**Kick-off memo: single-seat electric show vehicle**

A student robotics club needs an electric personal vehicle with a smooth, egg-shaped body to carry one person round exhibition halls. It is the centrepiece of the stand, so visitors will judge its looks at arm's length. We build one a year. The club has a teaching workshop with plain machines and must be able to repair the vehicle there. This is a middle-cost product: spend on what shows, and save on what doesn't.

**Size and use**
- Pass hall doors with a 900 mm clear opening; at most 1,200 mm long and 1,150 mm high.
- At most 110 kg without the rider.
- Turn right round inside a 1.7 m circle.
- One rider of 100 kg, who gets in from standing onto a floor no higher than 220 mm.
- Dry halls and paving, wiped down wet.

**Driving**
- 24 V supply, to suit the club's charger; 500 W rated drive power.
- At least 5 km/h on the level, and 8 km on a charge.
- Climb a 1:12 ramp, and hold on it when power is lost.
- Cross 15 mm door thresholds.
- One-hand control, and an emergency stop that a bystander can reach.
- A dead vehicle must roll by hand, without tools.

**Loads**
- 1,000 N from a foot near the front of the floor, without tipping the empty vehicle.
- 760 N down on either armrest or on the controls.
- 400 N back on the backrest.
- 200 N outward on the body's side edge.
- 1,000 N forward on the seat belt's upper end.
- 1,800 N rearward on a leading ground wheel that strikes an edge.

Processes and suppliers are open. Tell me early about any target that you can't show to be met.

## Design

**What the numbers ask for**

My working mass is 83 kg empty, but a tally by groups comes nearer 95 kg. I therefore size the drive for 195 kg with the rider, or 1,913 N. On a 1:12 ramp, with 2 % rolling resistance, the thrust is 1,913 × (0.083 + 0.02) = 197 N. The width budget is 450 mm either side of the middle, and it has to hold half a seat, the frame, the drive and a wheel.

**Turning in its own length**

A steered front wheel is the obvious layout. With a 588 mm wheelbase and 45° of lock, the body's corner sweeps a circle of about 2.1 m, which is too wide. Two separately driven wheels with free casters ahead of them turn about the middle of the drive axle. The farthest point is then a caster swung outward, about 760 mm from that middle, so the circle is 1.5 m.

The drive wheels are 580 mm in diameter and carry push rims, so the rider can also move the vehicle by hand. Two small wheels behind the axle stop it tipping backward. They hang 30 mm above the floor. At the foot of the ramp they drop by 212 × 0.083 = 18 mm, so they stay clear.

**Caster size against step height**

The floor sits on top of the casters. A 150 mm wheel, its fork, the belly pan, a 25 mm frame tube and a 4 mm plate stack up to 191 mm. A 200 mm caster would raise that to 241 mm and miss the limit. A 100 mm caster would need a push of 1.02 times its load to climb a 15 mm threshold, where the 150 mm one needs 0.75 times.

Each fork turns on a 20 mm stem in two 6204 bearings, 54 mm apart in a 53 mm barrel. The 1,800 N knock acts 95 mm below the lower bearing, which makes 171 N·m. A 500 N wheel load at 60 mm trail adds 30 N·m. The stem sees 201,000 / 785 = 256 MPa, so it is S355 steel. The lower bearing takes 201,000 / 54 + 1,800 = 5,520 N. The smaller 6004 would be over its static rating of about 5 kN; the 6204 has about 6.5 kN.

**Getting in past the wheels**

The drive wheels block the sides, and the armrests are over 700 mm high, so the rider enters through the nose. The nose panel is a door on two aluminium ribs. It opens 85° toward the rider's right, and a spring plunger holds it shut. The seam on the hinge side is 6 mm wide and the other 4 mm, because the door's edge swings past the side panel there.

Two short bearers carry the floor ahead of the caster beam, and a still shorter one outboard of each carries its front corner. The casters touch the ground 528 mm ahead of the axle when they trail. A foot 680 mm ahead tips with 1,000 × 0.152 = 152 N·m, against an estimated 300 N·m from the empty vehicle.

**Chain drive, not a wheel on the gearbox**

Each side has a bought 250 W wheelchair gearmotor: 8.4 N·m at 222 rpm, with a spring-applied brake and a freewheel clutch. A wheel directly on its 17 mm shaft would have too little torque. It would also hang 115 mm beyond the shaft's shoulder, and 1,000 N there gives about 240 MPa before any shock.

A 13:51 chain stage solves both problems. At 95 % efficiency the wheel gets 8.4 × 51/13 × 0.95 = 31 N·m at 57 rpm, or 6.2 km/h. The ramp needs 197 × 0.29 / 2 = 29 N·m. At the estimated 90 N·m peak the chain pulls 90 / 0.0774 = 1,160 N.

The wheel runs on its own fixed 20 mm axle. A doubled wheel load of 2,000 N, 101 mm from the boss, gives 202,000 / 780 = 259 MPa. Mild steel would yield, so the axle is hardened and tempered 42CrMo4. The spacer between the hub's bearings is steel, so that the nut doesn't shorten it and pinch them.

**A welded frame that carries everything**

The frame is welded from sawn box tube, mostly 25 × 25 mm in S235, with laser-cut plates. This suits a single vehicle and a teaching workshop. The seat is 12 mm plywood across two tubes 352 mm apart. With 1,000 N in the middle it sees 88,000 / 10,320 = 8.5 MPa.

The armrests stand on 5 mm steel rails under the body panels, so the panels carry no rider. A bent 25 × 5 mm hoop in S355 holds the backrest and the belt's upper end. The belt sets its wall.

**An egg made of panels**

A glass-fibre body would need a plug and then a mould for every panel. Vacuum-formed ABS needs one form each. There are six panels: two sides, hood, door, rear cover and belly pan. All are drawn at 3 mm but the pan, which is 2 mm.

Thin panels need firm edges. Printed ABS blocks are bonded inside and screwed to the frame, so no screw shows at the seams. The grille, bezel and trims are printed too, since one set doesn't pay for a tool.

**Power, controls and wiring**

Two 12 V, 35 Ah lead batteries give 24 V and 840 Wh. They sit low, under the seat. Each has its own 100 A fuse and its own plug, so no spanner works on a live pole inside the vehicle.

The joystick is on the right arm, and the red stop button on the left. The button stands on a steel plate, not on the plastic pod. It drops a relay that feeds the brakes and the contactor, and only turning the key off and on resets it.

Control leads run in clips behind the cockpit liners. The lamp's lead crosses to the door on the hinge axis, so it keeps its length as the door swings.

**Assembly and service**

The frame is welded and coated first. Then come axles, gearmotors, hubs, chains, electronics, batteries, belly pan, casters, floor, barrel covers and door. Side panels, upholstery, hood and rear cover follow, and the drive wheels go on near the end.

The heel board under the seat's front edge is the service hatch. With three screws out, it gives access to batteries, motor screws and chain tension with the body on. The yellow freewheel levers pass through it. Four screws release the rear cover from the electronics.

**Check against the brief**

- Size: met, at 820 mm wide, about 1,060 mm long and 1,015 mm high, against 900, 1,200 and 1,150.
- Mass: estimated at 83 to 95 kg; to be weighed.
- Turning circle: met, 1.5 m of 1.7. Floor height: met, 191 mm of 220.
- Supply and power: met, 24 V and 2 × 250 W at the motors. The club must say whether its charger suits lead batteries and a three-pole XLR socket fused at 5 A.
- Speed: met, 6.2 km/h at rated load, against 5.
- Ramp: a short climb is met, 29 N·m against the 90 N·m peak. A long one isn't shown: the rated 31 N·m leaves under a tenth on an estimated mass, so the vehicle must be weighed first. Holding is to be tested; each brake needs 23 N·m at its wheel.
- Range: 8 km is to be tested.
- Thresholds: to be tested. With a third of the weight on the casters the push is 478 N, and peak thrust is 2 × 90 / 0.29 = 621 N.
- One-hand control, stop button and tool-free freewheel: met; the button is about 725 mm up, 150 mm inside the left push rim.
- Rider of 100 kg: met once seated, with 8.5 MPa in the seat board against about 30 for birch plywood, which the order must name; stepping in depends on the tipping margin, below.
- Foot on the floor: met in the plate; tipping is to be tested, since its margin rests on an estimate. Between the bearers a 3 mm plate would see 173 MPa against a yield of about 190 MPa, so it is 4 mm thick and sees 97 MPa. Its front corners would overhang the steel by about 60 mm; the corner bearers cut that to 35 mm. A foot spread over that gives 1,000 × 17.5 / 187 = 94 MPa.
- Armrests and controls: to be tested. Mid-span, the rail sees 760 × 312 / 8 = 29.6 N·m, or 198 MPa of 355, but it narrows beside the controls, where bending and twist must be worked out. The joystick's printed pod laps the panel by only 4 mm at its front and outer side, and needs a steel plate under it.
- Backrest: met, about 67 MPa of 355 in the hoop with the load at the top edge.
- Side edge: the steel stays are met, at 65 to 99 MPa of 235. The bonded joints are to be tested.
- Caster knock: met in the stem, where 256 MPa and 53 from the nut's preload make 309 of 345, and in the lower bearing with about 5.5 kN against a static rating of about 6.5 kN. The fork, the caster beam and their welds are to be worked out, then tested: the beam's top and bottom keep only 3 mm on either side of each barrel.
- Belt: met on paper, to be tested. The backrest's upper screw hole weakens the hoop 254 mm below the belt bar. If the nearer leg takes 93 % of the load, a 2 mm wall would see 236,000 / 510 = 460 MPa there, against 355 MPa yield. The 5 mm wall sees 236,000 / 835 = 283 MPa. A proof pull must confirm it before anyone relies on the belt.
- Wiping down wet: to be tested. The frame is coated and the belly pan drains, but the electronics are only covered, not sealed.
- Repair in the club's workshop: partly met. The welded frame and the bought parts can be dealt with there, but formed panels and spun wheel discs need spares. The club must say whether a set ordered with the vehicle will do.
- Cost: not costed; quotes are needed before release.
- Looks: to be judged at arm's length on the painted panels.

One more point stays open: the caster barrels and their nuts stand about 63 mm above the floor in the footwell's front corners, where a shoe could catch on them. A smooth cover of printed ABS therefore slopes over each, which takes a little foot room. Its sides are too steep to stand on, but its crown is about 30 mm wide, so a foot's load there must be worked out. Two of the floor's screws hold it.

design.py (build123d, millimetres) builds the pieces and their assembly, and ends with product, the parts list, where each made piece names the folder of its shop programs. Part 1 of 4:

FILE: design.py
"""Single-seat electric vehicle: a chain-driven wheelchair chassis in an egg-shaped body.
The drive axle is at y = 0 and the nose toward -y, so the rider's left is +x."""
import math
from bisect import bisect
from collections import namedtuple
from functools import cache
from itertools import accumulate

from build123d import *


SIDES = (1, -1)  # the rider's left, then right
UP = (Align.CENTER, Align.CENTER, Align.MIN)
DOWN = (Align.CENTER, Align.CENTER, Align.MAX)

# ---- Body. A row is: height, half width, nose, front and rear end of the straight flank, tail.
BODY_ROWS = ((140, 305, -724, -360, -40, 278), (175, 322, -734, -360, -40, 290), (230, 339, -742, -360, -40, 301),
             (300, 348, -742, -360, -40, 308), (380, 350, -732, -360, -37, 311), (460, 349, -714, -360, -29, 311),
             (540, 346, -690, -360, -15, 308), (620, 338, -660, -360, 5, 301), (690, 326, -628, -360, 25, 292),
             (740, 312, -603, -360, 40, 283), (790, 292, -575, -360, 55, 271))
HOOD_ROWS = ((690, 326, -130, 15, 25, 292), (740, 312, -120, 30, 40, 283), (790, 293, -105, 40, 50, 271),
             (845, 265, -88, 48, 57, 256), (900, 230, -66, 55, 62, 238), (945, 187, -44, 59, 65, 219),
             (980, 139, -20, 62, 67, 195), (1005, 86, 10, 65, 68, 157), (1019, 28, 48, 68, 69, 100))
BAND_ROWS = tuple((z, 306 + out, -719 - out, -360, -40, 275 + out) for z, out in ((160, 0), (161, 4), (164, 8), (169, 11), (175, 13), (181, 15)))
CHIN_ROWS = ((168, 184, -716, -665, -664, -612), (150, 148, -712, -669, -668, -624), (130, 100, -705, -673, -672, -638),
             (114, 52, -694, -675, -674, -653), (107, 22, -685, -676, -675, -665), (105, 5, -679, -677, -676, -674))
FULLNESS = (2.5, 3.2)  # of nose and tail in plan; 2 is an ellipse
WALL = 3
BOND = 0.15  # glue line under trim and blocks
HEM_Z, ARM_Z, WAIST_Z, HOOD_Z = 175, 700, 740, 741  # lower edge, arm top, and the two sides of the hood's seam
SEAM_X, DOOR_HALF, COVER_HALF = 227.5, 223.5, 226
HINGE_SEAM = 6  # the wider of the door's two seams: its edge swings past the side shell's there
DOOR_FOOT, DOOR_TOP, DOOR_LIP_Y, DOOR_EDGE_R = HEM_Z + 2, 607, -602, 10
EDGE_R, DRAFT, LEAN = 16, 2, 10
ARM_KNEE_Y, ARM_SLOPE, ARM_KNEE_R, ELBOW_R, HOOP_Y = -462, 32, 160, 25, 60
WELL_X, WELL_R, HUB_HOLE = 334, 298, 80  # the flat behind each wheel
ARM_NOTCH = (48, 52)  # under each control pod
RECESSES = ((238, 287, 220, 52), (702, 277, 180, 30))  # in the rear cover: height, floor, width and height of face
COVER_SCREW_X = (90, 70)
PAN_Z, PAN_TOP, PAN_WALL = BAND_ROWS[0][0], 174, 2
TUB = (400, 520, -130, 100)  # width, length, middle, floor
BARREL_HOLE, LEG_HOLE = 58, 34
DRAIN_D, DRAIN_PITCH = 6, 430

# ---- Nose trim. Outlines are (x, z), from the point of the shield round to its middle below.
RIM_OUTER = ((0, 460), (38, 442), (74, 415), (104, 381), (126, 342), (141, 301), (148, 262), (142, 232), (118, 213), (80, 205), (40, 202), (0, 201))
RIM_INNER = ((0, 439), (29, 423), (58, 399), (83, 370), (101, 338), (111, 306), (114, 278), (109, 257), (93, 244), (66, 238), (33, 236), (0, 235))
RIM_HIGH, RIM_LAP, GRILLE_LAP = 8, 4, 13
SLATS, SLAT_PITCH, SLAT_GAP, SLAT_Z = 9, 21, 10, 250
GRILLE_BACK = (-720, 230, 7)  # its flat back: y at that height, and lean
LAMP_Z, BEZEL_D, BEZEL_HIGH, LAMP_D, LAMP_SEAT, LAMP_HOLE = 543, 104, 10, 72, 2, 50
TRIM_ROWS = ((445, -530, -520), (420, -546, -508), (380, -558, -503), (335, -565, -506), (290, -567, -517), (258, -563, -532), (238, -557, -548))  # height, front, rear
TRIM_HIGH = 5

# ---- Frame
TUBE, TUBE_WALL, LIGHT_WALL, TUBE_R, BEAM_W, AXLE_POST_W = 25, 2, 1.5, 3, 60, 40
FRAME_X = 242.5
FRAME_IN, FRAME_OUT = FRAME_X - TUBE / 2, FRAME_X + TUBE / 2
BASE_LOW = PAN_Z + PAN_WALL
BASE_Z, BASE_TOP = BASE_LOW + TUBE / 2, BASE_LOW + TUBE
SEAT_TOP = 430
SEAT_Z = SEAT_TOP - TUBE / 2
SILL_END, FRONT_POST_Y, DOOR_POST_Y = 200, -345, -535
CROSS_Y = (-372.5, -80.5, SILL_END - TUBE / 2)
SEAT_BEAM_Y = (AXLE_POST_W + BEAM_W) / 2
BEARER_X, BEARER_END = 90, -695
CORNER_X, CORNER_END = 165, -665  # the shorter bearers, under the floor's front corners
RAIL_T, RAIL_W, PLATE_T = 5, 36, 5
RAIL_BAY, RAIL_BYPASS = (21, 35), 25  # the arm rail goes round the controls: the bay's depth from its middle and length, and what is left beside it
KNEE_W, KNEE_JOINT, KNEE_FLAT, KNEE_RUN = 25, -408, 6, 66
KNEE_R = ARM_KNEE_R - WALL - RAIL_T
HOOP_D, HOOP_WALL, HOOP_HALF, HOOP_R, HOOP_FOOT, HOOP_TOP = 25, 5, 160, 75, -332, 175
STANDOFFS, STANDOFF_D = ((-235, SEAT_Z), (0, SEAT_Z), (0, 505)), 12
PILOT, CLEAR = 3.4, 4.5  # holes for the 4.2 tapping screws
LINER_T, FLOOR_T = 2, 4
LINER_SCREWS = {DOOR_POST_Y: (260, 590), FRONT_POST_Y: (540, 650), 0: (600, 660)}
HEEL_Y, HEEL_T, HEEL_SCREW_X, HEEL_TAB_X, HEEL_TAB = FRONT_POST_Y - TUBE / 2, 1.5, (-180, 0, 180), 185, (30, 4)
BULKHEAD_Y, BULKHEAD_GAP, BULKHEAD_SCREW_Z = FRONT_POST_Y + TUBE / 2, 4, (210, 360, 590)
PAN_SCREW_Y = (-380, -100, 150)
SHELF_SCREW_Y = (100, 150)
GUARD_Y, GUARD_Z, GUARD_T, GUARD_SCREWS = -130, 390, 1.5, (-60, 60)

# ---- What ties the side shells' edges to the frame
STAY_W, STAY_END = 10, 8  # square bar, and how far it runs past its screw
JAMB_X = (FRAME_IN + STAY_W, 258)
JAMB_BACK, GRIP_BACK = ((-620, 190), (-620, 435)), ((-602, 515), (-584, 590))  # y and z of foot and top
LOWER_STAYS, UPPER_STAY = ((-630, 325), (-630, 420)), (-602, 550)  # y and z of their screws
HEM_Y, HEM_W, BLOCK_H = (-290, -110), 30, 20
TAIL_X, SILL_SCREW_Y, DECK_SCREW = (231, 258), 178, (206, 230)

# ---- Drive wheels
WHEEL_R, WHEEL_X, TYRE_W = 290, 364, 36
BEAD_R, RIM_W, RIM_WALL, RIM_FLANGE = 250.5, 24, 2, 5.5  # ETRTO 37-501
RIM_WELL, RIM_WELL_W = 6.5, (13, 9)  # deeper than the flange is high, so that the beads pass it; width at mouth and floor
RIM_BORE_R = BEAD_R - RIM_WELL - RIM_WALL
DISC_T, DISC_FLAT, DISC_BRIM, DISH, CENTRE_D = 1.5, 45, 220, 15, 75  # two cones, brim to brim
PUSH_R, PUSH_D, PUSH_WALL, PUSH_X = 244, 16, 1.5, 402
POST_D, POSTS, POST_END = 12, 6, 405
POST_R = PUSH_R - (PUSH_D + POST_D) / 2
BOSS_D, BOSS_X0, BOSS_X1 = 30, 222, 263
AXLE_D, HUB_X0, HUB_X1, HUB_D, SPIGOT_D, HUB_PCD, HUB_SCREWS = 20, 266, 382, 72, 48, 60, 4
CHAIN_X = 271
PITCH, ROLLER, TOOTH_W, PINION_N, SPROCKET_N, LINKS, CENTRES = 9.525, 6.35, 5.3, 13, 51, 86, 250.52  # ISO 606 06B-1
MOUNT_T, MOTOR_Z = 4, 262
MOTOR_X = FRAME_IN - MOUNT_T
MOTOR_Y = -math.sqrt(CENTRES ** 2 - (WHEEL_R - MOTOR_Z) ** 2)
GEARBOX_W, GEARBOX_HALF, GEARBOX_TOP, SHAFT_D = 76, 48, 42, 17
MOTOR_BOLTS, MOTOR_SLOT = tuple((x, y) for y in (-26, 26) for x in (-36, -64)), 10  # in the gearbox's top
CLUTCH_AT, SPINDLE_D, LEVER_PIN = (-38, 14), 14, (3, 16)  # in the gearbox's front; the cross pin's size and place
LEVER_D, LEVER_START, LEVER_REACH, LEVER_L, LEVER_R = 8, 6, 85, 70, 16
AXLE_FLATS, FLATS_L, FLATS_AT = 17, 16, 90  # for a spanner while the axle nut is turned
WASHER_T = 5  # over a bearing's bore, under its lock nut
B6204, B6004, B6000 = (20, 28.8, 47, 14), (20, 27, 42, 12), (10, 15.1, 26, 8)  # bore, inner ring, outside, width
SEAT_FITS = {"M7": 0.01, "P7": 0.03}  # under the bearing's size; P7 keeps the turning rings tight in the warm aluminium drive hubs
# A spacer between two bearings is faced to within 0.1 of the distance between their seats' shoulders

# ---- Casters and anti-tip wheels
SWIVEL_X, SWIVEL_Y, TRAIL, TOE = 214, -588, 60, 30
FLOOR_SCREWS = tuple((x, y) for y in (SWIVEL_Y - 16, SWIVEL_Y + 16, CROSS_Y[0]) for x in (-150, 150))  # the first four also hold the barrel covers
HILL_R, HILL_H, HILL_SLOPE, HILL_WAIST, HILL_END = 56, 68, 0.6, 39, 24  # barrel cover: foot, height, run per rise, half width beside the door post, open end
CASTER_R, CASTER_W, CASTER_HUB_D, CASTER_HUB_L = 75, 72, 40, 66
FLANGE_D, FLANGE_T, FLANGE_PCD, FLANGE_SCREWS = 54, 3, 33, 3  # the tyre is clamped between two
FORK_T, FORK_IN, FORK_R, FORK_W, FORK_EYE, FORK_TOP = 6, 82, 10, 56, 13, 153
BARREL_D, BARREL_Z0, BARREL_Z1, STEM_SEAT_Z = 53, 159, 231, 163
TIP_X, TIP_Y, TIP_Z, TIP_HUB = 120, SILL_END + TUBE / 2, 68, 38

# ---- Door hinge and latch
HINGE, DOOR_OPEN = (-255, -603), 85
RIB_T, RIB_W, RIB_Z, NECK_R, NECK_SPAN = 10, 18, (289, 468), 100, (42, -36)
LUG_T, LUG_W = 6, 22
LATCH, LATCH_L, LATCH_GAP, KEEPER_W, RAMP = (196, -606), 20, 1.5, 20, 25
STOP_R, STOP_D, STOP_PLAY = 32, 10, 1.5  # the head of an ISO 4762 M6 screw, and its room on each side
LATCH_D, LATCH_SLOT = 12, (12, 7)
SHUT_STOP = (LATCH[0], LATCH[1] + (LATCH_D + STOP_D) / 2)
STILE_X, STILE_BACK = (135, 175), -660
STILE_SCREWS = ((145, -676), (165, -669))

# ---- Seat, backrest and arms
PLY, COVER_T, PAD_R = 12, 1, 12
SEAT_W, SEAT_L, SEAT_Y, SEAT_FOAM = 430, 448, -175, 60
SEAT_BOLTS = tuple((x, y) for y in (FRONT_POST_Y, 30) for x in (122, -122))
BACK_HALF, BACK_FOOT, BACK_LOW, BACK_CORNER, BACK_TOP, BACK_FOAM, BACK_REAR = 211, 224, -236, 165, 260, 38, -46  # along the lean, from the waist
BACK_BOLTS = tuple((x, v) for v in (-170, -18) for x in (HOOP_HALF, -HOOP_HALF))
HOOD_BOLTS, BRACKET_T = ((190, -10), (-190, -10)), 10
PAD_W, PAD_L, PAD_Y, PAD_X, PAD_FOAM = 54, 308, -128, 24, 20
PAD_BOLT_Y, POD_SCREW_Y = (-240, -50), (-320, -298)
POD_Y, POD_W, POD_LOW, POD_HIGH, CONTROL_Y = (-412, -286), 56, 8, 30, -382
STOP_X, HORN_X, POD_FLOOR, STICK_HOLES = 10, -14, 2, (32, 32)
STOP_HOLE, HORN_HOLE = 16.2, 12.2
GAUGE, GAUGE_Y, LEAD_HOLE, GROMMET_HOLE = (32, 14, 8), -309, 5, 8
POCKET_AT, POCKET_D, POCKET_WALL, POCKET_FLOOR, POCKET_SCREWS = (-430, 600), 72, 3, 5, (-25, 25)  # in the liners, beside the rider's knees
KEY_DEPTH, SOCKET_DEPTH = 42, 12
SOCKET_HOLE, SOCKET_SCREWS = 24, ((-9.5, 12), (9.5, -12))  # XLR, D size

# ---- Belt
BELT_W, BELT_AT, BELT_TURN = 48, (137, 241), 30
BELT_POST_T, GUIDE_D, GUIDE_L, GUIDE_Y = 6, 12, 52, 2
BELT_REAR = BACK_REAR - HOOP_D - BELT_POST_T  # the post's back, on which the reel lies
GUIDE_Z = BELT_REAR + BELT_POST_T / 2
REEL, REEL_TAB, RETRACTOR_BOLT = (-150, -90), -125, -167  # along the belt, from the hood's rim
UNF_D, UNF_PITCH, UNF_CLEAR = 11.11, 1.27, 11.5  # 7/16-20 UNF, the seat belt anchor thread
BUCKLE_BOLT_Z, BELT_BOSS_D, ANCHOR_D, ANCHOR_L = 548, 22, 16, 30

# ---- Electrics
BATTERY, POLE_TOP = (195, 130, 170), 166  # size U1
TRAY_T, TRAY_Z, TRAY_LIP = 1.5, 112, 28
TRAY_Y = (CROSS_Y[0] + CROSS_Y[1]) / 2
BATTERY_Y = (TRAY_Y - 65.2, TRAY_Y + 65.2)
SHEET_T, SHELF_Y, FOOT_SCREWS = 2, 52, ((60, 248), (-60, 248))
SHELF_TOP = BASE_TOP + SHEET_T
BOARD, BOARD_AT, BOARD_LIFT = (130, 100, 1.6), (150, 115), 10
BOARD_HOLES = tuple((x, y) for y in (-45, 45) for x in (-60, 0, 60))
BOARD_POSTS = tuple((BOARD_AT[0] + x, BOARD_AT[1] + y) for x, y in BOARD_HOLES)
STAGE_AT, STAGE_HOLES = (0, 112), (112, 70)
UNIT_Y, EAR_PITCH = 118, 70
BOARD_FUSE_AT, CONTACTOR_AT, DIODE_AT, BUS_FUSE_AT, CHARGE_FUSE_AT = ((x, UNIT_Y) for x in (-72, -104, -142, -170, -192))
SMALL_FUSES = (BOARD_FUSE_AT, BUS_FUSE_AT, CHARGE_FUSE_AT)
SMALL_FUSE, CONTACTOR, DIODE = (16, 54, 31, 3), (44, 46, 48, 20), (22, 54, 30, 2)  # width, length, height, corner
CONNECTOR, CONNECTOR_Z, CONNECTOR_REAR, CONNECTOR_PITCH = (102, 47, 21), 105, 32, 20.6  # on a motor plate, above the motor's shaft
BOARD_PLUGS = {"J9": (-46, -40), "J7": (-28, -40), "J8": (-12, -40), "J6": (18, -40), "J5": (40, -40),
               "J1": (-46, 40), "J2": (-30, 40), "J10": (-14, 40), "J4": (16, 40), "J3": (40, 40)}
CLIP_Z, CLIP_EYE, CLIP_BORE = 628, 8.5, 12

ARM = Pos(SEAM_X, 0, ARM_Z) * Rot(0, DRAFT, 0)  # on the left arm's top
BACK = Pos(0, HOOP_Y, WAIST_Z) * Rot(90 - LEAN, 0, 0)  # on the hood's face: y up the lean, z forward
BELT = BACK * Pos(*BELT_AT) * Rot(0, 0, -BELT_TURN)
GRILLE = Pos(0, *GRILLE_BACK[:2]) * Rot(90 - GRILLE_BACK[2], 0, 0)


def tan(angle):
    return math.tan(math.radians(angle))


def polar(r, angle, about=(0, 0)):
    return (about[0] + r * math.cos(math.radians(angle)), about[1] + r * math.sin(math.radians(angle)))


def grid(size, about=(0, 0)):
    return [(about[0] + i * size[0] / 2, about[1] + j * size[1] / 2) for j in (-1, 1) for i in (-1, 1)]


def block(x0, x1, y0, y1, z0, z1):
    return Solid.make_box(x1 - x0, y1 - y0, z1 - z0, Plane((x0, y0, z0)))


def bores(holes):
    """Drilled holes, each given as mouth, direction, diameter, depth."""
    return [Solid.make_cylinder(d / 2, depth, Plane(at, z_dir=along)) for at, along, d, depth in holes]


# ======== Skin


def plan(row, fullness, count=56):
    """Evenly spaced points round one row, anticlockwise from the nose."""
    z, half, nose, fore, aft, tail = row
    quarter = [(math.sin(k * math.pi / 400), abs(math.cos(k * math.pi / 400))) for k in range(201)]
    fine = [Vector(half * s ** (2 / fullness[0]), fore + (nose - fore) * c ** (2 / fullness[0]), z) for s, c in quarter]
    fine += [Vector(half * c ** (2 / fullness[1]), aft + (tail - aft) * s ** (2 / fullness[1]), z) for s, c in quarter]
    run = [0, *accumulate((b - a).length for a, b in zip(fine, fine[1:]))]
    spots = [(bisect(run, s := run[-1] * 2 * k / count) - 1, s) for k in range(1, count // 2)]
    left = [fine[i] + (fine[i + 1] - fine[i]) * ((s - run[i]) / (run[i + 1] - run[i])) for i, s in spots]
    return [Vector(0, nose, z), *left, Vector(0, tail, z), *(Vector(-p.X, p.Y, z) for p in reversed(left))]


@cache
def skin(rows, inset=0, fullness=FULLNESS):
    """The smooth solid through the rows, with its surface moved in by inset."""
    rings = [plan(row, fullness) for row in sorted(rows)]
    wires = []
    for k, ring in enumerate(rings):
        points = []
        for i, p in enumerate(ring):
            rise = sum(((b[i] - a[i]).normalized() for a, b in list(zip(rings, rings[1:]))[max(k - 1, 0):k + 1]), Vector())
            points.append(p - (ring[(i + 1) % len(ring)] - ring[i - 1]).cross(rise).normalized() * inset)
        if k in (0, len(rings) - 1):  # the two ends stay flat
            level = ring[0].Z + round(sum(p.Z for p in points) / len(points) - ring[0].Z)
            points = [Vector(p.X, p.Y, level) for p in points]
        if rows is BODY_ROWS:  # it closes at the tail
            points = points[len(points) // 2:] + points[:len(points) // 2]
        wires.append(Wire([Edge.make_spline(points, periodic=True, parameters=list(range(len(points) + 1)))]))
    return Solid.make_loft(wires)


def on_skin(start, way):
    """Where a line from outside meets the body, and the normal there."""
    face = skin(BODY_ROWS).faces().filter_by(GeomType.BSPLINE)[0]
    point, normal = min(face.find_intersection_points(Axis(start, way)), key=lambda hit: (hit[0] - Vector(start)).length)
    return point, normal if normal.dot(Vector(way)) < 0 else -normal


def on_nose(x, z):
    return on_skin((x, -900, z), (0, 1, 0))


def on_flank(y, z):
    return on_skin((500, y, z), (-1, 0, 0))


def crease(part, keep):
    """The edges between the lofted skin and those cut faces that keep() accepts."""
    lofted = [e for f in part.faces().filter_by(GeomType.BSPLINE) for e in f.edges()]
    return [e for f in part.faces() if f.geom_type != GeomType.BSPLINE and keep(f) for e in f.edges() if any(e.is_same(o) for o in lofted)]


@cache
def side_body(inset):
    """The left flank with its arm and wheel well, solid, a little larger than the trimmed panel."""
    foot, way = SEAM_X - 20, Vector(1, tan(DRAFT), -tan(DRAFT))
    with BuildPart() as body:
        add(skin(BODY_ROWS, inset))
        add(block(foot, 400, -800, 400, HEM_Z - 20, WAIST_Z + 30), mode=Mode.INTERSECT)
        with BuildSketch(Plane(Vector(SEAM_X, 0, 0) - way * 30, (0, 1, 0), (1, 0, 0))) as cockpit:
            elbow = HOOP_Y - (WAIST_Z - ARM_Z) * tan(LEAN)
            Polygon((ARM_KNEE_Y - 300, ARM_Z - 300 * tan(ARM_SLOPE)), (ARM_KNEE_Y, ARM_Z), (elbow, ARM_Z),
                    (elbow + 200 * tan(LEAN), ARM_Z + 200), (ARM_KNEE_Y - 300, ARM_Z + 200), align=None)
            fillet(cockpit.vertices().sort_by_distance((ARM_KNEE_Y, ARM_Z))[0], ARM_KNEE_R)
            fillet(cockpit.vertices().sort_by_distance((elbow, ARM_Z))[0], ELBOW_R)
            if inset:
                offset(amount=inset)
        extrude(amount=200, dir=way.normalized(), mode=Mode.SUBTRACT)
        fillet(crease(body.part, lambda f: 0.01 < f.normal_at().X < 0.5), EDGE_R - inset)
        with Locations(Plane.YZ.offset(WELL_X - inset) * Pos(0, WHEEL_R)):
            Cone(WELL_R + inset * tan(22.5), WELL_R + inset * tan(22.5) + 30, 30, align=UP, mode=Mode.SUBTRACT)
    return body.part


def side_holes():
    down = (ARM * Pos(0, 0, -1)).position - ARM.position
    return ([((WELL_X, y, z), (-1, 0, 0), 7, WALL + 2) for y, z in STANDOFFS]
            + [(tuple((ARM * Pos(PAD_X, y)).position), tuple(down), LEAD_HOLE if y == GAUGE_Y else 7, WALL + 2) for y in (*PAD_BOLT_Y, *POD_SCREW_Y, GAUGE_Y)])


@cache
def make_left_shell():
    with BuildPart() as shell:
        add(side_body(0))
        add(block(SEAM_X, 400, -800, 400, HEM_Z, WAIST_Z), mode=Mode.INTERSECT)
        add(side_body(WALL), mode=Mode.SUBTRACT)
        add(bores(side_holes() + [((WELL_X + 1, 0, WHEEL_R), (-1, 0, 0), HUB_HOLE, 10)]), mode=Mode.SUBTRACT)
        with BuildSketch(Plane.XY.offset(ARM_Z - 10)):
            with Locations((SEAM_X, CONTROL_Y)):
                RectangleRounded(2 * ARM_NOTCH[0], ARM_NOTCH[1], 4)
        extrude(amount=20, mode=Mode.SUBTRACT)
    return shell.part


def make_right_shell():
    with BuildPart() as shell:
        add(make_left_shell())
        mirror(about=Plane.YZ, mode=Mode.REPLACE)
    return shell.part


@cache
def hood_body(inset):
    with BuildPart() as body:
        add(skin(HOOD_ROWS, inset))
        add(BACK * block(-400, 400, -200, 400, -inset, 300), mode=Mode.SUBTRACT)
        add(block(-400, 400, -200, 400, 600, HOOD_Z - 20), mode=Mode.SUBTRACT)
        fillet(crease(body.part, lambda f: f.normal_at().Y < -0.9), EDGE_R - inset)
    return body.part


def back_outline(grow=0):
    """The backrest: straight sides under an arch."""
    with BuildSketch() as outline:
        with BuildLine():
            Polyline((-BACK_HALF, BACK_CORNER), (-BACK_FOOT, BACK_LOW), (BACK_FOOT, BACK_LOW), (BACK_HALF, BACK_CORNER))
            ThreePointArc((BACK_HALF, BACK_CORNER), (0, BACK_TOP), (-BACK_HALF, BACK_CORNER))
        make_face()
        fillet(outline.vertices(), 30)
        if grow:
            offset(amount=grow)
    return outline.sketch


def belt_slot():
    with BuildSketch() as slot:
        with Locations((6, 1 - GUIDE_Z)):  # off the middle, since the hood comes down aslant over the belt post
            RectangleRounded(GUIDE_L + 28, GUIDE_D + 6, 4)
    return slot.sketch


def make_hood():
    with BuildPart() as hood:
        add(hood_body(0))
        add(block(-400, 400, -200, 400, 600, HOOD_Z), mode=Mode.SUBTRACT)
        add(hood_body(WALL), mode=Mode.SUBTRACT)
        extrude(BACK * Pos(0, 0, 2) * back_outline(COVER_T + 1), -16, mode=Mode.SUBTRACT)
        extrude(BELT * Rot(-90, 0, 0) * belt_slot(), 20, both=True, mode=Mode.SUBTRACT)
    return hood.part


@cache
def door_body(inset):
    with BuildPart() as body:
        add(skin(BODY_ROWS, inset))
        add(block(-DOOR_HALF - 25, DOOR_HALF + 25, -800, DOOR_LIP_Y + 40, HEM_Z - 25, 700), mode=Mode.INTERSECT)
        add(Pos(0, DOOR_LIP_Y, DOOR_TOP - inset) * Rot(DRAFT, 0, 0) * block(-300, 300, -200, 200, 0, 200), mode=Mode.SUBTRACT)
        fillet(crease(body.part, lambda f: f.normal_at().Z > 0.9), DOOR_EDGE_R - inset)
    return body.part


def shield(grow):
    """The grille's opening in (x, z), of arcs through the rim's inner edge."""
    with BuildSketch() as outline:
        with BuildLine():
            ThreePointArc(RIM_INNER[0], RIM_INNER[3], RIM_INNER[6])
            ThreePointArc(*RIM_INNER[6:9])
            mirror(about=Plane.YZ)
            ThreePointArc(RIM_INNER[8], RIM_INNER[-1], (-RIM_INNER[8][0], RIM_INNER[8][1]))
        make_face()
        offset(amount=grow)
    return outline.sketch


def make_door_skin():
    with BuildPart() as door:
        add(door_body(0))
        add(block(HINGE_SEAM - SEAM_X, DOOR_HALF, -800, DOOR_LIP_Y, DOOR_FOOT, 700), mode=Mode.INTERSECT)
        add(door_body(WALL), mode=Mode.SUBTRACT)
        with BuildSketch(Plane.XZ.offset(640)):
            add(shield(RIM_LAP))
            with Locations((0, LAMP_Z)):
                Circle(LAMP_HOLE / 2)
        extrude(amount=150, dir=(0, -1, 0), mode=Mode.SUBTRACT)
    return door.part


@cache
def cover_body(inset):
    with BuildPart() as body:
        add(skin(BODY_ROWS, inset))
        add(block(-COVER_HALF - 20, COVER_HALF + 20, 200, 400, HEM_Z - 20, WAIST_Z + 20), mode=Mode.INTERSECT)
        for z, floor, width, high in RECESSES:
            for rise in (0, 25):
                grow = rise + inset * tan(22.5)
                with BuildSketch(Plane.XZ.offset(inset - floor - rise)):
                    with Locations((0, z)):
                        RectangleRounded(width + 2 * grow, high + 2 * grow, 12 + grow)
            loft(ruled=True, mode=Mode.SUBTRACT)
    return body.part


def cover_screws():
    return [(s * x, floor, z) for (z, floor, _, _), x in zip(RECESSES, COVER_SCREW_X) for s in SIDES]


def make_rear_cover():
    z, floor = RECESSES[0][:2]
    with BuildPart() as cover:
        add(cover_body(0))
        add(block(-COVER_HALF, COVER_HALF, 210, 400, HEM_Z, WAIST_Z), mode=Mode.INTERSECT)
        add(cover_body(WALL), mode=Mode.SUBTRACT)
        add(bores([(at, (0, -1, 0), 6, WALL + 2) for at in cover_screws()]), mode=Mode.SUBTRACT)
    return cover.part


@cache
def pan_body(inset):
    width, length, middle, floor = TUB
    with BuildPart() as tub:
        for z, grow in ((floor + inset, -16), (PAN_Z + 10, 0)):
            with BuildSketch(Plane.XY.offset(z)):
                with Locations((0, middle)):
                    RectangleRounded(width + 2 * (grow - 0.9 * inset), length + 2 * (grow - 0.9 * inset), 70 + grow - 0.9 * inset)
        loft(ruled=True)
        fillet(tub.edges().group_by(Axis.Z)[0], 12 - inset)
    with BuildPart() as body:
        add(skin(BAND_ROWS, inset))
        add(tub.part)
        add(skin(CHIN_ROWS, inset, (2, 2)))
    return body.part


def pan_openings():
    with BuildSketch() as openings:
        with Locations([(s * SWIVEL_X, SWIVEL_Y) for s in SIDES]):
            Circle(BARREL_HOLE / 2)
        with Locations([(s * TIP_X, TIP_Y) for s in SIDES]):
            RectangleRounded(LEG_HOLE, LEG_HOLE, 6)
    return openings.sketch


def pan_holes():
    return [((s * FRAME_X, y, PAN_Z), (0, 0, 1), 5, PAN_WALL + 2) for s in SIDES for y in PAN_SCREW_Y]


def pan_drains():
    """At both ends of the tub's floor, and in the chin's tip."""
    (_, _, middle, floor), (tip, _, front, _, _, rear) = TUB, CHIN_ROWS[-1]
    lowest = [(middle + s * DRAIN_PITCH / 2, floor) for s in SIDES] + [((front + rear) / 2, tip)]
    return [((0, y, z), (0, 0, 1), DRAIN_D, PAN_WALL + 4) for y, z in lowest]


def make_belly_pan():
    with BuildPart() as pan:
        add(pan_body(0))
        add(block(-400, 400, -800, 400, PAN_TOP, 300), mode=Mode.SUBTRACT)
        add(pan_body(PAN_WALL), mode=Mode.SUBTRACT)
        extrude(Pos(0, 0, PAN_Z - 1) * pan_openings(), PAN_WALL + 2, mode=Mode.SUBTRACT)
        add(bores(pan_holes() + pan_drains()), mode=Mode.SUBTRACT)
    return pan.part


# ======== Trim


def bead(place, a, b, high):
    """A crowned section that lies on the skin from a to b."""
    (p, _), (m, normal), (q, _) = place(*a), place((a[0] + b[0]) / 2, (a[1] + b[1]) / 2), place(*b)
    across, middle = (q - p).normalized(), (p + q) / 2
    out = (normal - across * normal.dot(across)).normalized()
    m = middle + out * (m - middle).dot(out)
    p, m, q, lip = p + out * BOND, m + out * BOND, q + out * BOND, out * 2
    return Wire([Edge.make_spline([p, m, q]), Edge.make_line(q, q + lip), Edge.make_spline([q + lip, m + out * high, p + lip]), Edge.make_line(p + lip, p)])


def make_grille_rim():
    count = 3 * (len(RIM_OUTER) - 1)
    outer, inner = (Edge.make_spline([Vector(p) for p in edge], parameters=list(range(0, count + 1, 3))).geom_adaptor() for edge in (RIM_OUTER, RIM_INNER))
    with BuildPart() as rim:
        add(Solid.make_loft([bead(on_nose, outer.Value(k).Coord()[:2], inner.Value(k).Coord()[:2], RIM_HIGH) for k in range(count + 1)]))
        mirror(about=Plane.YZ)
    return rim.part


def make_grille():
    """It stands on its flat back, and its face follows the inside of the door."""
    home = GRILLE.inverse()
    with BuildSketch() as gaps:
        with Locations([(0, SLAT_Z + k * SLAT_PITCH) for k in range(SLATS)]):
            Rectangle(300, SLAT_GAP)
        add(shield(1), mode=Mode.INTERSECT)
    with BuildSketch() as face:
        add(shield(GRILLE_LAP))
        add(gaps.sketch, mode=Mode.SUBTRACT)
    with BuildPart() as grille:
        extrude(home * (Plane.XZ.offset(720) * face.sketch), 60, both=True)
        split(bisect_by=Plane.XY)
        add(home * skin(BODY_ROWS, WALL + BOND), mode=Mode.INTERSECT)
    return grille.part


@cache
def lamp_place():
    point, normal = on_nose(0, LAMP_Z)
    return Plane(point, (1, 0, 0), (0, normal.Y, normal.Z)).location


def make_lamp_bezel():
    seat = LAMP_D / 2 + 0.3
    with BuildPart() as bezel:
        with BuildSketch(Plane.XZ):
            with BuildLine():
                Polyline((seat, BEZEL_HIGH - 1), (seat, LAMP_SEAT), (15, LAMP_SEAT), (15, -8), (BEZEL_D / 2, -8), (BEZEL_D / 2, 1))
                ThreePointArc((BEZEL_D / 2, 1), (seat + 7, BEZEL_HIGH - 1), (seat, BEZEL_HIGH - 1))
            make_face()
        revolve(axis=Axis.Z)
        add(lamp_place().inverse() * skin(BODY_ROWS, -BOND), mode=Mode.SUBTRACT)
        with Locations((0, 0, LAMP_SEAT)):
            Cylinder(LAMP_HOLE / 2 - 3, 8, align=DOWN)  # spigot through the door
        Hole(5.25)
    return bezel.part


@cache
def trim_place():
    z, front, rear = TRIM_ROWS[len(TRIM_ROWS) // 2]
    point, normal = on_flank((front + rear) / 2, z)
    return Plane(point, Vector(0, 0, 1).cross(normal), normal)


@cache
def make_left_trim():
    with BuildPart() as trim:
        spear = Solid.make_loft([bead(on_flank, (front, z), (rear, z), min(TRIM_HIGH, 2 + (rear - front) / 12)) for z, front, rear in TRIM_ROWS])
        add(trim_place().location.inverse() * spear)
        with Locations((0, 0, TRIM_HIGH - 2)):
            with GridLocations(14, 0, 3, 1):
                Box(5, 150, 5, align=UP, mode=Mode.SUBTRACT)  # flutes
    return trim.part


def make_right_trim():
    with BuildPart() as trim:
        add(make_left_trim())
        mirror(about=Plane.YZ, mode=Mode.REPLACE)
    return trim.part


@cache
def make_latch_stile():
    low = RIB_Z[0] + RIB_T
    with BuildPart() as stile:
        add(block(*STILE_X, -760, STILE_BACK, low, RIB_Z[1]))
        with BuildSketch(Plane.YZ):
            with Locations((STILE_BACK, (low + RIB_Z[1]) / 2)):
                RectangleRounded(44, RIB_Z[1] - low - 50, 20)
        extrude(amount=STILE_X[1], mode=Mode.SUBTRACT)
        add(skin(BODY_ROWS, WALL + BOND), mode=Mode.INTERSECT)
        add(bores([((x, y, z), (0, 0, way), PILOT, 18) for x, y in STILE_SCREWS for z, way in ((low, 1), (RIB_Z[1], -1))]), mode=Mode.SUBTRACT)
    return stile.part


def make_hinge_stile():
    with BuildPart() as stile:
        add(make_latch_stile())
        mirror(about=Plane.YZ, mode=Mode.REPLACE)
    return stile.part


def mirrored(part):
    with BuildPart() as other:
        add(part)
        mirror(about=Plane.YZ, mode=Mode.REPLACE)
    return other.part


def edge_rib(back, screws):
    """It is bonded behind the side shell's front edge, and screwed to the door post's stays."""
    (_, low), (_, top) = back
    with BuildPart() as rib:
        with BuildSketch(Plane.YZ.offset(JAMB_X[0])):
            Polygon(*back, (-700, top), (-700, low), align=None)
        extrude(amount=JAMB_X[1] - JAMB_X[0])
        add(skin(BODY_ROWS, WALL + BOND), mode=Mode.INTERSECT)
        chamfer(crease(rib.part, lambda f: f.normal_at().X < -0.9), 2)
        add(bores([((JAMB_X[0], y, z), (1, 0, 0), PILOT, 16) for y, z in screws]), mode=Mode.SUBTRACT)
    return rib.part


@cache
def make_left_jamb():
    with BuildPart() as jamb:
        add(edge_rib(JAMB_BACK, LOWER_STAYS))
        with Locations(Pos(-HINGE[0], HINGE[1], RIB_Z[0]) * Rot(0, 0, DOOR_OPEN - NECK_SPAN[0])):
            Box(120, LUG_W + 6, 2 * RIB_T + 4, mode=Mode.SUBTRACT)  # room for the lower hinge
    return jamb.part


def make_right_jamb():
    return mirrored(make_left_jamb())


@cache
def make_left_grip_block():
    return edge_rib(GRIP_BACK, [UPPER_STAY])


def make_right_grip_block():
    return mirrored(make_left_grip_block())


def make_hem_block():
    """It reaches from the sill's top to the straight part of the flank."""
    with BuildPart() as hem:
        with BuildSketch(Plane.XZ):
            with Locations((0, BASE_TOP)):
                Polygon((FRAME_IN + 2, 0), (340, 0), (340, BLOCK_H), (320, BLOCK_H), (300, BRACKET_T), (FRAME_IN + 2, BRACKET_T), align=None)
        extrude(amount=HEM_W / 2, both=True)
        add(Pos(0, -HEM_Y[0]) * skin(BODY_ROWS, WALL + BOND), mode=Mode.INTERSECT)
        add(bores([((FRAME_X, 0, BASE_TOP), (0, 0, 1), CLEAR, BRACKET_T)]), mode=Mode.SUBTRACT)
    return hem.part


@cache
def make_left_sill_block():
    """It ties the side shell's lower rear corner to the sill's end."""
    with BuildPart() as corner:
        with BuildSketch(Plane.YZ.offset(TAIL_X[0])):
            with Locations((SILL_SCREW_Y, SHELF_TOP)):
                Polygon((-10, 0), (72, 0), (72, BLOCK_H), (48, BLOCK_H), (28, BRACKET_T), (-10, BRACKET_T), align=None)
        extrude(amount=TAIL_X[1] - TAIL_X[0])
        add(skin(BODY_ROWS, WALL + BOND), mode=Mode.INTERSECT)
        add(bores([((FRAME_X, SILL_SCREW_Y, SHELF_TOP), (0, 0, 1), CLEAR, BRACKET_T)]), mode=Mode.SUBTRACT)
    return corner.part


def make_right_sill_block():
    return mirrored(make_left_sill_block())


@cache
def make_left_deck_block():
    """It ties the side shell's upper rear corner to the rear deck."""
    (x, y), top = DECK_SCREW, HOOD_Z - SHEET_T
    with BuildPart() as corner:
        with BuildSketch(Plane.XY.offset(top)):
            Polygon((x - 9, y - 10), (TAIL_X[1], y - 10), (TAIL_X[1], y + 15), (x - 9, y + 15), align=None)
        extrude(amount=-BLOCK_H)
        add(skin(BODY_ROWS, WALL + BOND), mode=Mode.INTERSECT)
        add(bores([((x, y, top), (0, 0, -1), PILOT, BLOCK_H)]), mode=Mode.SUBTRACT)
    return corner.part


def make_right_deck_block():
    return mirrored(make_left_deck_block())


@cache
def make_left_hood_bracket():
    """It reaches from inside the hood's face round the backrest's edge to its board."""
    (x, v), face, rear = HOOD_BOLTS[0], -WALL - BOND, BACK_REAR - BRACKET_T
    web, edge, low, top = (221, 229), 260, 8, 58
    with BuildPart() as bracket:
        with BuildSketch(Plane.XZ.offset(-top)) as section:
            Polygon((x - 12, rear), (web[1], rear), (web[1], face - 6), (edge, face - 6), (edge, face), (web[0], face), (web[0], BACK_REAR), (x - 12, BACK_REAR), align=None)
            fillet(section.vertices(), 2)
        extrude(amount=top - v + 15)
        add(block(web[0] - 2, edge, v - 15, low, rear, face), mode=Mode.SUBTRACT)
        add(bores([((x, v, BACK_REAR), (0, 0, -1), 7, BRACKET_T)]), mode=Mode.SUBTRACT)
    return bracket.part


def make_right_hood_bracket():
    with BuildPart() as bracket:
        add(make_left_hood_bracket())
        mirror(about=Plane.YZ, mode=Mode.REPLACE)
    return bracket.part


def make_hood_foot():
    with BuildPart() as foot:
        add(block(-95, 95, 236, 300, HOOD_Z, HOOD_Z + 20))
        add(skin(HOOD_ROWS, WALL + BOND), mode=Mode.INTERSECT)
        add(bores([((x, y, HOOD_Z), (0, 0, 1), PILOT, 20) for x, y in FOOT_SCREWS]), mode=Mode.SUBTRACT)
    return foot.part


def pod():
    """The wedge at the end of an arm pad, about the middle of its controls."""
    front, rear = (y - CONTROL_Y for y in POD_Y)
    with BuildPart() as wedge:
        with BuildSketch(Plane.YZ) as side:
            Polygon((front, 0), (rear, 0), (rear, POD_HIGH), (58, POD_HIGH), (26, POD_LOW), (front, POD_LOW), align=None)
            fillet(side.vertices().filter_by_position(Axis.X, 0, rear - 1), 14)
        extrude(amount=POD_W / 2, both=True)
        fillet(wedge.edges().filter_by(Axis.Z).group_by(Axis.Y)[0], 12)
        fillet([e for e in wedge.edges() if e.bounding_box().min.Z > POD_LOW - 1 and (abs(e.center().X) > 1 or e.center().Y < front + 1)], 3)
        add(bores([((0, y - CONTROL_Y, 0), (0, 0, 1), PILOT, 16) for y in POD_SCREW_Y]), mode=Mode.SUBTRACT)
    return wedge.part


def make_button_pod():
    with BuildPart() as body:
        add(pod())
        with BuildSketch(Plane.XY.offset(POD_FLOOR)):
            with Locations((STOP_X, 0)):
                Circle(12.5)
            with Locations((-1, -20)):
                RectangleRounded(POD_W - 12, 60, 6)
        extrude(amount=POD_LOW, mode=Mode.SUBTRACT)
        add(bores([((STOP_X, 0, 0), (0, 0, 1), 21, 5), ((HORN_X, 0, 0), (0, 0, 1), 15, 5)]), mode=Mode.SUBTRACT)  # both buttons stand on the steel plate below
        with Locations((0, GAUGE_Y - CONTROL_Y, POD_HIGH)):  # for the battery gauge
            Box(GAUGE[0] + 0.6, GAUGE[1] + 0.6, GAUGE[2], align=DOWN, mode=Mode.SUBTRACT)
            Hole(LEAD_HOLE / 2)
    return body.part


def make_joystick_pod():
    with BuildPart() as body:
        add(pod())
        Hole(16.5)
        with Locations(grid(STICK_HOLES)):
            Hole(1.15)
    return body.part


def pocket(depth):
    """A cup that is let into a liner, with a tab to the front post. Its z points into the cockpit, from the liner's face."""
    post, floor = FRONT_POST_Y - POCKET_AT[0], POCKET_WALL - depth
    with BuildPart() as cup:
        with BuildSketch():
            Circle(POCKET_D / 2 + 5)
            RectangleRounded(post + 9, 2 * POCKET_SCREWS[1] + 16, 8, align=(Align.MIN, Align.CENTER))
            with Locations([(post, v) for v in POCKET_SCREWS]):
                Circle(CLEAR / 2, mode=Mode.SUBTRACT)
        extrude(amount=POCKET_WALL)
        Cylinder(POCKET_D / 2, POCKET_FLOOR - floor, align=DOWN)
        with Locations((0, 0, floor)):
            Cylinder(POCKET_D / 2 - POCKET_WALL, depth, align=UP, mode=Mode.SUBTRACT)
    return cup.part


def make_key_pocket():
    with BuildPart() as cup:
        add(pocket(KEY_DEPTH))
        Hole(11.25)  # IEC 60947 22 mm switch
        with Locations((0, 11)):
            Box(3.4, 4.2, KEY_DEPTH + POCKET_FLOOR, align=DOWN, mode=Mode.SUBTRACT)
    return cup.part


def make_socket_pocket():
    with BuildPart() as cup:
        add(pocket(SOCKET_DEPTH))
        Hole(SOCKET_HOLE / 2)
        with Locations(SOCKET_SCREWS):
            Hole(1.15)
    return cup.part


def barrel_hill(inset):
    """A steep hill about a caster's barrel, drawn out toward +x and narrowed there to pass the door post."""
    with BuildPart() as hill:
        for z in (-inset, HILL_H - inset):
            r = HILL_R - HILL_SLOPE * z - inset * math.hypot(1, HILL_SLOPE)
            with BuildSketch(Plane.XY.offset(z)):
                with Locations((30, 0)):
                    RectangleRounded(60 + 2 * r, 2 * r, r - 2)
        loft(ruled=True)
        fillet(hill.edges().group_by(Axis.Z)[-1], 8 - inset)
        add([block(2 - inset, 130, *y, -9, 90) for y in ((HILL_WAIST - inset, 90), (-90, inset - HILL_WAIST))], mode=Mode.SUBTRACT)
    return hill.part


def make_barrel_cover():
    """It keeps shoes off a caster's barrel and nut. Its outboard end is open, so that it slides over them from the footwell."""
    with BuildPart() as cover:
        add(barrel_hill(0))
        with BuildSketch():
            with Locations((-52, 0)):
                RectangleRounded(44, 52, 8)  # foot under two floor screws
        extrude(amount=WALL)
        add(barrel_hill(WALL), mode=Mode.SUBTRACT)
        add(block(HILL_END, 130, -90, 90, -9, 90), mode=Mode.SUBTRACT)
        add(bores(through([(x - SWIVEL_X, y - SWIVEL_Y) for x, y in FLOOR_SCREWS[1:4:2]], CLEAR, WALL)), mode=Mode.SUBTRACT)
    return cover.part


# ======== Frame tubes. Each lies along its own axis, with the sizes that the saw takes.

Tube = namedtuple("Tube", "axis w h start end holes mitres wall", defaults=((), (0, 0), TUBE_WALL))
AXES = {"X": Plane.YZ, "Y": Plane.ZX, "Z": Plane.XY}
HALF = TUBE / 2
POST_TOP = (ARM * Pos(FRAME_X - SEAM_X + (WALL + RAIL_T) * tan(DRAFT), 0, -WALL - RAIL_T)).position.Z
HOOP = BACK * Pos(0, 0, BACK_REAR - HOOP_D / 2)
LEAN_UP = Plane(BACK).y_dir
HOOP_SOCKET_Y = HOOP.position.Y - (HOOP.position.Z - SEAT_TOP) * tan(LEAN) - SEAT_BEAM_Y
KNEE_UNDERSIDE = Plane(ARM * Pos(0, KNEE_JOINT - KNEE_FLAT, -ARM_KNEE_R) * Rot(ARM_SLOPE, 0, 0) * Pos(0, 0, KNEE_R))
DOOR_POST_TOP = KNEE_UNDERSIDE.intersect(Axis((FRAME_OUT, DOOR_POST_Y, 0), (0, 0, 1))).Z


def across(y, z, d):
    return ((HALF, y, z), (-1, 0, 0), d, TUBE + 1)


def downward(x, y, d, depth=TUBE + 1):
    return ((x, y, HALF), (0, 0, -1), d, depth)


def seat_holes(bolts, middle):
    """The screw's head passes the lower wall, and bears on the upper one."""
    return [hole for x, y in bolts for hole in (downward(x, y - middle, 6.6, 6), ((x, y - middle, -HALF), (0, 0, 1), 12, 6))]


TUBES = {
    "caster_beam": Tube("X", BEAM_W, TUBE, 7 - FRAME_OUT, FRAME_OUT - 7, [downward(s * SWIVEL_X, 0, BARREL_D + 0.2) for s in SIDES]
                        + [downward(x, y - SWIVEL_Y, PILOT, 6) for x, y in FLOOR_SCREWS[:4]], (-20, 20)),
    "sill": Tube("Y", TUBE, TUBE, SWIVEL_Y + BEAM_W / 2, SILL_END, [downward(0, y, PILOT, 6) for y in (*HEM_Y, *SHELF_SCREW_Y, SILL_SCREW_Y)]
                 + [((0, y, -HALF), (0, 0, 1), PILOT, 6) for y in PAN_SCREW_Y]),
    "cross_tube": Tube("X", TUBE, TUBE, -FRAME_IN, FRAME_IN, [downward(x, 0, PILOT, 6) for x, _ in FLOOR_SCREWS[:2]], wall=LIGHT_WALL),
    "floor_bearer": Tube("Y", TUBE, TUBE, BEARER_END, SWIVEL_Y - BEAM_W / 2, wall=LIGHT_WALL),
    "corner_bearer": Tube("Y", TUBE, TUBE, CORNER_END, SWIVEL_Y - BEAM_W / 2, wall=LIGHT_WALL),
    "door_post": Tube("Z", TUBE, TUBE, BASE_TOP, DOOR_POST_TOP, [((0, HALF, z), (0, -1, 0), PILOT, TUBE + 1) for z in LINER_SCREWS[DOOR_POST_Y]], (0, ARM_SLOPE), LIGHT_WALL),
    "front_post": Tube("Z", TUBE, TUBE, BASE_TOP, POST_TOP, [across(0, z, PILOT) for z in (*LINER_SCREWS[FRONT_POST_Y], *(POCKET_AT[1] + v for v in POCKET_SCREWS))]
                       + [((0, HALF, z), (0, -1, 0), PILOT, TUBE + 1) for z in BULKHEAD_SCREW_Z], (0, -DRAFT), LIGHT_WALL),
    "axle_post": Tube("Z", TUBE, AXLE_POST_W, BASE_TOP, POST_TOP, [across(0, z, PILOT) for z in LINER_SCREWS[0]]
                      + [across(0, WHEEL_R, BOSS_D + 0.2), across(0, BUCKLE_BOLT_Z, BELT_BOSS_D + 0.25)], (0, -DRAFT)),
    "seat_rail": Tube("Y", TUBE, TUBE, FRONT_POST_Y + HALF, -AXLE_POST_W / 2, [across(GUARD_Y + y, 0, PILOT) for y in GUARD_SCREWS], wall=LIGHT_WALL),
    "seat_tube": Tube("X", TUBE, TUBE, -FRAME_IN, FRAME_IN, seat_holes(SEAT_BOLTS[:2], FRONT_POST_Y)
                      + [((x, -HALF, 0), (0, 1, 0), PILOT, 6) for x in HEEL_SCREW_X], wall=LIGHT_WALL),
    "seat_beam": Tube("X", BEAM_W, TUBE, -FRAME_OUT, FRAME_OUT, seat_holes(SEAT_BOLTS[2:], SEAT_BEAM_Y)
                      + [(tuple(Vector(s * HOOP_HALF, HOOP_SOCKET_Y, HALF) + LEAN_UP * 3), tuple(-LEAN_UP), HOOP_D + 0.25, TUBE + 7) for s in SIDES], wall=LIGHT_WALL),
    "anti_tip_leg": Tube("Z", TUBE, TUBE, TIP_Z - 20, BASE_TOP, [across(0, TIP_Z, ANCHOR_D + 0.25)], wall=LIGHT_WALL),
}


def tube(name):
    t = TUBES[name]
    with BuildPart() as piece:
        with BuildSketch(AXES[t.axis].offset(t.start - 20)):
            RectangleRounded(t.w, t.h, TUBE_R)
            RectangleRounded(t.w - 2 * t.wall, t.h - 2 * t.wall, TUBE_R - t.wall, mode=Mode.SUBTRACT)
        extrude(amount=t.end - t.start + 40)
        for at, mitre, keep in zip((t.start, t.end), t.mitres, (Keep.TOP, Keep.BOTTOM)):
            split(bisect_by=Plane(AXES[t.axis].location * Pos(0, 0, at) * Rot(0, -mitre, 0)), keep=keep)
        add(bores(t.holes), mode=Mode.SUBTRACT)
    return piece.part


def make_caster_beam():
    return tube("caster_beam")


def make_sill():
    return tube("sill")


def make_cross_tube():
    return tube("cross_tube")


def make_floor_bearer():
    return tube("floor_bearer")


def make_corner_bearer():
    return tube("corner_bearer")


def make_door_post():
    return tube("door_post")


def stay_hole(y):
    return (STAY_W / 2, y, 0), (-1, 0, 0), CLEAR, STAY_W + 1


def jamb_stay(y):
    """From the door post forward to a screw at y in the side shell's jamb."""
    with BuildPart() as stay:
        with BuildSketch(AXES["Y"].offset(y - STAY_END)):
            Rectangle(STAY_W, STAY_W)
        extrude(amount=DOOR_POST_Y - HALF - y + STAY_END)
        add(bores([stay_hole(y)]), mode=Mode.SUBTRACT)
    return stay.part


def make_lower_stay():
    return jamb_stay(LOWER_STAYS[0][0])


def make_upper_stay():
    return jamb_stay(UPPER_STAY[0])


def make_front_post():
    return tube("front_post")


def make_axle_post():
    return tube("axle_post")


def make_seat_rail():
    return tube("seat_rail")


def make_seat_tube():
    return tube("seat_tube")


def make_seat_beam():
    return tube("seat_beam")


def make_anti_tip_leg():
    return tube("anti_tip_leg")


HOOP_HOLES = [((x, v, HOOP_D / 2), (0, 0, -1), 6.6, HOOP_D + 1) for x, v in BACK_BOLTS]


def make_back_hoop():
    with BuildPart() as hoop:
        with BuildLine() as path:
            FilletPolyline((HOOP_HALF, HOOP_FOOT), (HOOP_HALF, HOOP_TOP), (-HOOP_HALF, HOOP_TOP), (-HOOP_HALF, HOOP_FOOT), radius=HOOP_R)
        with BuildSketch(Plane((HOOP_HALF, HOOP_FOOT, 0), z_dir=(0, 1, 0))):
            Circle(HOOP_D / 2)
            Circle(HOOP_D / 2 - HOOP_WALL, mode=Mode.SUBTRACT)
        sweep(path=path.line)
        add(bores(HOOP_HOLES), mode=Mode.SUBTRACT)
    return hoop.part


def make_belt_guide():
    with BuildPart() as bar:
        Cylinder(GUIDE_D / 2, GUIDE_L)
    return bar.part


LEVER_HOLE = ((LEVER_D / 2, 0, LEVER_PIN[1]), (-1, 0, 0), LEVER_PIN[0], LEVER_D + 1)


def make_freewheel_lever():
    """It reaches from a gearbox's clutch through the heel board. Upright, the motor drives; laid inward, the wheel runs free."""
    with BuildPart() as lever:
        with BuildLine(Plane.YZ) as path:
            FilletPolyline((0, LEVER_START), (0, LEVER_REACH), (LEVER_L, LEVER_REACH), radius=LEVER_R)
        with BuildSketch(Plane.XY.offset(LEVER_START)):
            Circle(LEVER_D / 2)
        sweep(path=path.line)
        add(bores([LEVER_HOLE]), mode=Mode.SUBTRACT)
    return lever.part


# ======== Sheet pieces. A flange leaves its sheet at a point, toward +y turned by turn, and folds up by angle.

Sheet = namedtuple("Sheet", "face t r flanges holes", defaults=(0, 0, (), ()))
Flange = namedtuple("Flange", "at turn width angle face")


def folded(sheet):
    with BuildPart() as piece:
        extrude(sheet.face, sheet.t, dir=(0, 0, 1))
        for f in sheet.flanges:
            edge = Pos(*f.at) * Rot(0, 0, f.turn)
            centre = sheet.t + sheet.r if f.angle > 0 else -sheet.r
            section = Face.make_rect(f.width, sheet.t, Plane((0, 0, sheet.t / 2), (1, 0, 0), (0, -1, 0)))
            add(edge * Solid.revolve(section, abs(f.angle), Axis((0, 0, centre), (f.angle, 0, 0))))
            leaf = edge * Pos(0, 0, centre) * Rot(f.angle, 0, 0) * Pos(0, 0, -centre)
            extrude(leaf * f.face, sheet.t, dir=Plane(leaf).z_dir)
        if sheet.holes:
            add(bores(sheet.holes), mode=Mode.SUBTRACT)
    return piece.part


def leaf(width, length, holes=()):
    """A plain flange with round corners; a hole is (across, out, diameter)."""
    with BuildSketch() as face:
        Rectangle(width, length, align=(Align.CENTER, Align.MIN))
        fillet(face.vertices().group_by(Axis.Y)[-1], 6)
        for x, y, d in holes:
            with Locations((x, y)):
                Circle(d / 2, mode=Mode.SUBTRACT)
    return face.sketch


def through(points, d, t):
    return [((x, y, t), (0, 0, -1), d, t + 1) for x, y in points]


def link(a, b, width):
    with BuildSketch() as bar:
        SlotCenterPoint(((a[0] + b[0]) / 2, (a[1] + b[1]) / 2), b, width)
    return bar.sketch

def caster_fork_sheet():
    drop, shoulder, legs = FORK_TOP - FORK_T - FORK_R - CASTER_R, 18, []
    for s in SIDES:
        eye = (s * TRAIL, drop)
        with BuildSketch() as leg:
            corners = []
            for x, hand in ((s * FORK_W / 2, s), (-s * FORK_W / 2, -s)):
                far = math.hypot(x - eye[0], shoulder - drop)
                corners.append(polar(FORK_EYE, math.degrees(math.atan2(shoulder - drop, x - eye[0]) + hand * math.acos(FORK_EYE / far)), eye))
            Polygon([(-s * FORK_W / 2, shoulder), (-s * FORK_W / 2, 0), (s * FORK_W / 2, 0), (s * FORK_W / 2, shoulder), *corners][::s], align=None)
            fillet(leg.vertices().filter_by_position(Axis.Y, shoulder - 1, shoulder + 1), 10)
            with Locations(eye):
                Circle(FORK_EYE)
                Circle(5.25, mode=Mode.SUBTRACT)
        legs.append(Flange((s * (FORK_IN / 2 - FORK_R), 0), -90 * s, FORK_W, -90, leg.sketch))
    with BuildSketch() as crown:
        Rectangle(FORK_IN - 2 * FORK_R, FORK_W)
        Circle(9.1, mode=Mode.SUBTRACT)
    return Sheet(crown.sketch, FORK_T, FORK_R, legs)


def make_caster_fork():
    return folded(caster_fork_sheet())


FLANGE_BOLTS = [polar(FLANGE_PCD / 2, k * 360 / FLANGE_SCREWS) for k in range(FLANGE_SCREWS)]


def caster_flange_sheet():
    with BuildSketch() as flange:
        Circle(FLANGE_D / 2)
        Circle(B6000[2] / 2 - 2, mode=Mode.SUBTRACT)
        with Locations(FLANGE_BOLTS):
            Circle(1.7, mode=Mode.SUBTRACT)
    return Sheet(flange.sketch, FLANGE_T)


def make_caster_flange():
    return folded(caster_flange_sheet())


MOUNT_FRONT = FRONT_POST_Y - 8 - MOTOR_Y
CONNECTOR_BOLTS = [(0, CONNECTOR_Z + s * CONNECTOR_PITCH / 2) for s in SIDES]


def motor_plate_sheet():
    """It hangs from seat rail and front post. Its lower edge keeps the gearbox square while that slides."""
    low, high, top, half = GEARBOX_TOP - 14, GEARBOX_TOP + 18, SEAT_Z + 4 - MOTOR_Z, 22
    with BuildSketch() as plate:
        Polygon((MOUNT_FRONT, low), (GEARBOX_HALF, low), (GEARBOX_HALF, high), (half, high + 15), (half, top), (-half, top), (-half, high + 15),
                (-GEARBOX_HALF, high), (MOUNT_FRONT, high), align=None)
        fillet(plate.vertices(), 6)
    return Sheet(plate.sketch, MOUNT_T, holes=through(CONNECTOR_BOLTS, 5, MOUNT_T))


def make_motor_plate():
    return folded(motor_plate_sheet())


def motor_shelf_sheet():
    """The gear motor hangs under it. The chain is tensioned in its slots, by screws that are reached through the heel hatch."""
    with BuildSketch() as shelf:
        Polygon((0, MOUNT_FRONT), (0, GEARBOX_HALF - 4), (-GEARBOX_W, GEARBOX_HALF - 4), (-GEARBOX_W, 4 - GEARBOX_HALF), (-20, MOUNT_FRONT), align=None)
        fillet(shelf.vertices().filter_by_position(Axis.X, -GEARBOX_W, -1), 8)
        with Locations(MOTOR_BOLTS):
            SlotCenterToCenter(MOTOR_SLOT, 9, rotation=90, mode=Mode.SUBTRACT)
    return Sheet(shelf.sketch, MOUNT_T)


def make_motor_shelf():
    return folded(motor_shelf_sheet())


def arm_rail_sheet():
    """It goes round the controls at its front, and braces the back hoop with its rear."""
    middle = Plane(ARM * Pos(PAD_X, 0, -WALL - RAIL_T / 2))
    hoop = middle.to_local_coords(middle.intersect(Axis((HOOP * Pos(HOOP_HALF, 0)).position, LEAN_UP)))
    half, out, shoulder = RAIL_W / 2, RAIL_BAY[0] + RAIL_BYPASS, 2 * CONTROL_Y - KNEE_JOINT
    with BuildSketch() as rail:
        Polygon((-half, KNEE_JOINT), (out, KNEE_JOINT), (out, shoulder), (half, shoulder + out - half), (half, hoop.Y + 10), (0, hoop.Y + 28), (-half, hoop.Y + 28),
                (hoop.X, hoop.Y + 9), (hoop.X, hoop.Y - 10), (-half, hoop.Y - 10), align=None)
        fillet([v for v in rail.vertices() if v.X > 0 or (v.Y > 0 and v.X > hoop.X + 1)], 5)
        with Locations(hoop):
            Circle(HOOP_D / 2 + 0.5, mode=Mode.SUBTRACT)
        with Locations((RAIL_BAY[0], CONTROL_Y)):
            RectangleRounded(2 * RAIL_W, RAIL_BAY[1], 8, align=(Align.MAX, Align.CENTER), mode=Mode.SUBTRACT)
        for ys, d in ((PAD_BOLT_Y, 6.6), (POD_SCREW_Y, CLEAR), ([GAUGE_Y], GROMMET_HOLE)):
            with Locations([(0, y) for y in ys]):
                Circle(d / 2, mode=Mode.SUBTRACT)
    return Sheet(rail.sketch, RAIL_T)


def make_arm_rail():
    return folded(arm_rail_sheet())


def knee_rail_sheet():
    """It carries the arm's sloping front, from the arm rail down to the door post."""
    with BuildSketch() as root:
        Rectangle(KNEE_W, KNEE_FLAT, align=(Align.CENTER, Align.MAX))
    return Sheet(root.sketch, RAIL_T, KNEE_R, [Flange((0, -KNEE_FLAT), 180, KNEE_W, -ARM_SLOPE, leaf(KNEE_W, KNEE_RUN))])


def make_knee_rail():
    return folded(knee_rail_sheet())


def button_plate_sheet():
    """It bridges the left arm rail's bay, level with the shell, and takes a blow on the stop button."""
    with BuildSketch() as plate:
        RectangleRounded(ARM_NOTCH[0] - 2, ARM_NOTCH[1] - 2, 3)
        for x, d in ((STOP_X, STOP_HOLE), (HORN_X, HORN_HOLE)):
            with Locations((x, 0)):
                Circle(d / 2, mode=Mode.SUBTRACT)
    return Sheet(plate.sketch, WALL)


def make_button_plate():
    return folded(button_plate_sheet())
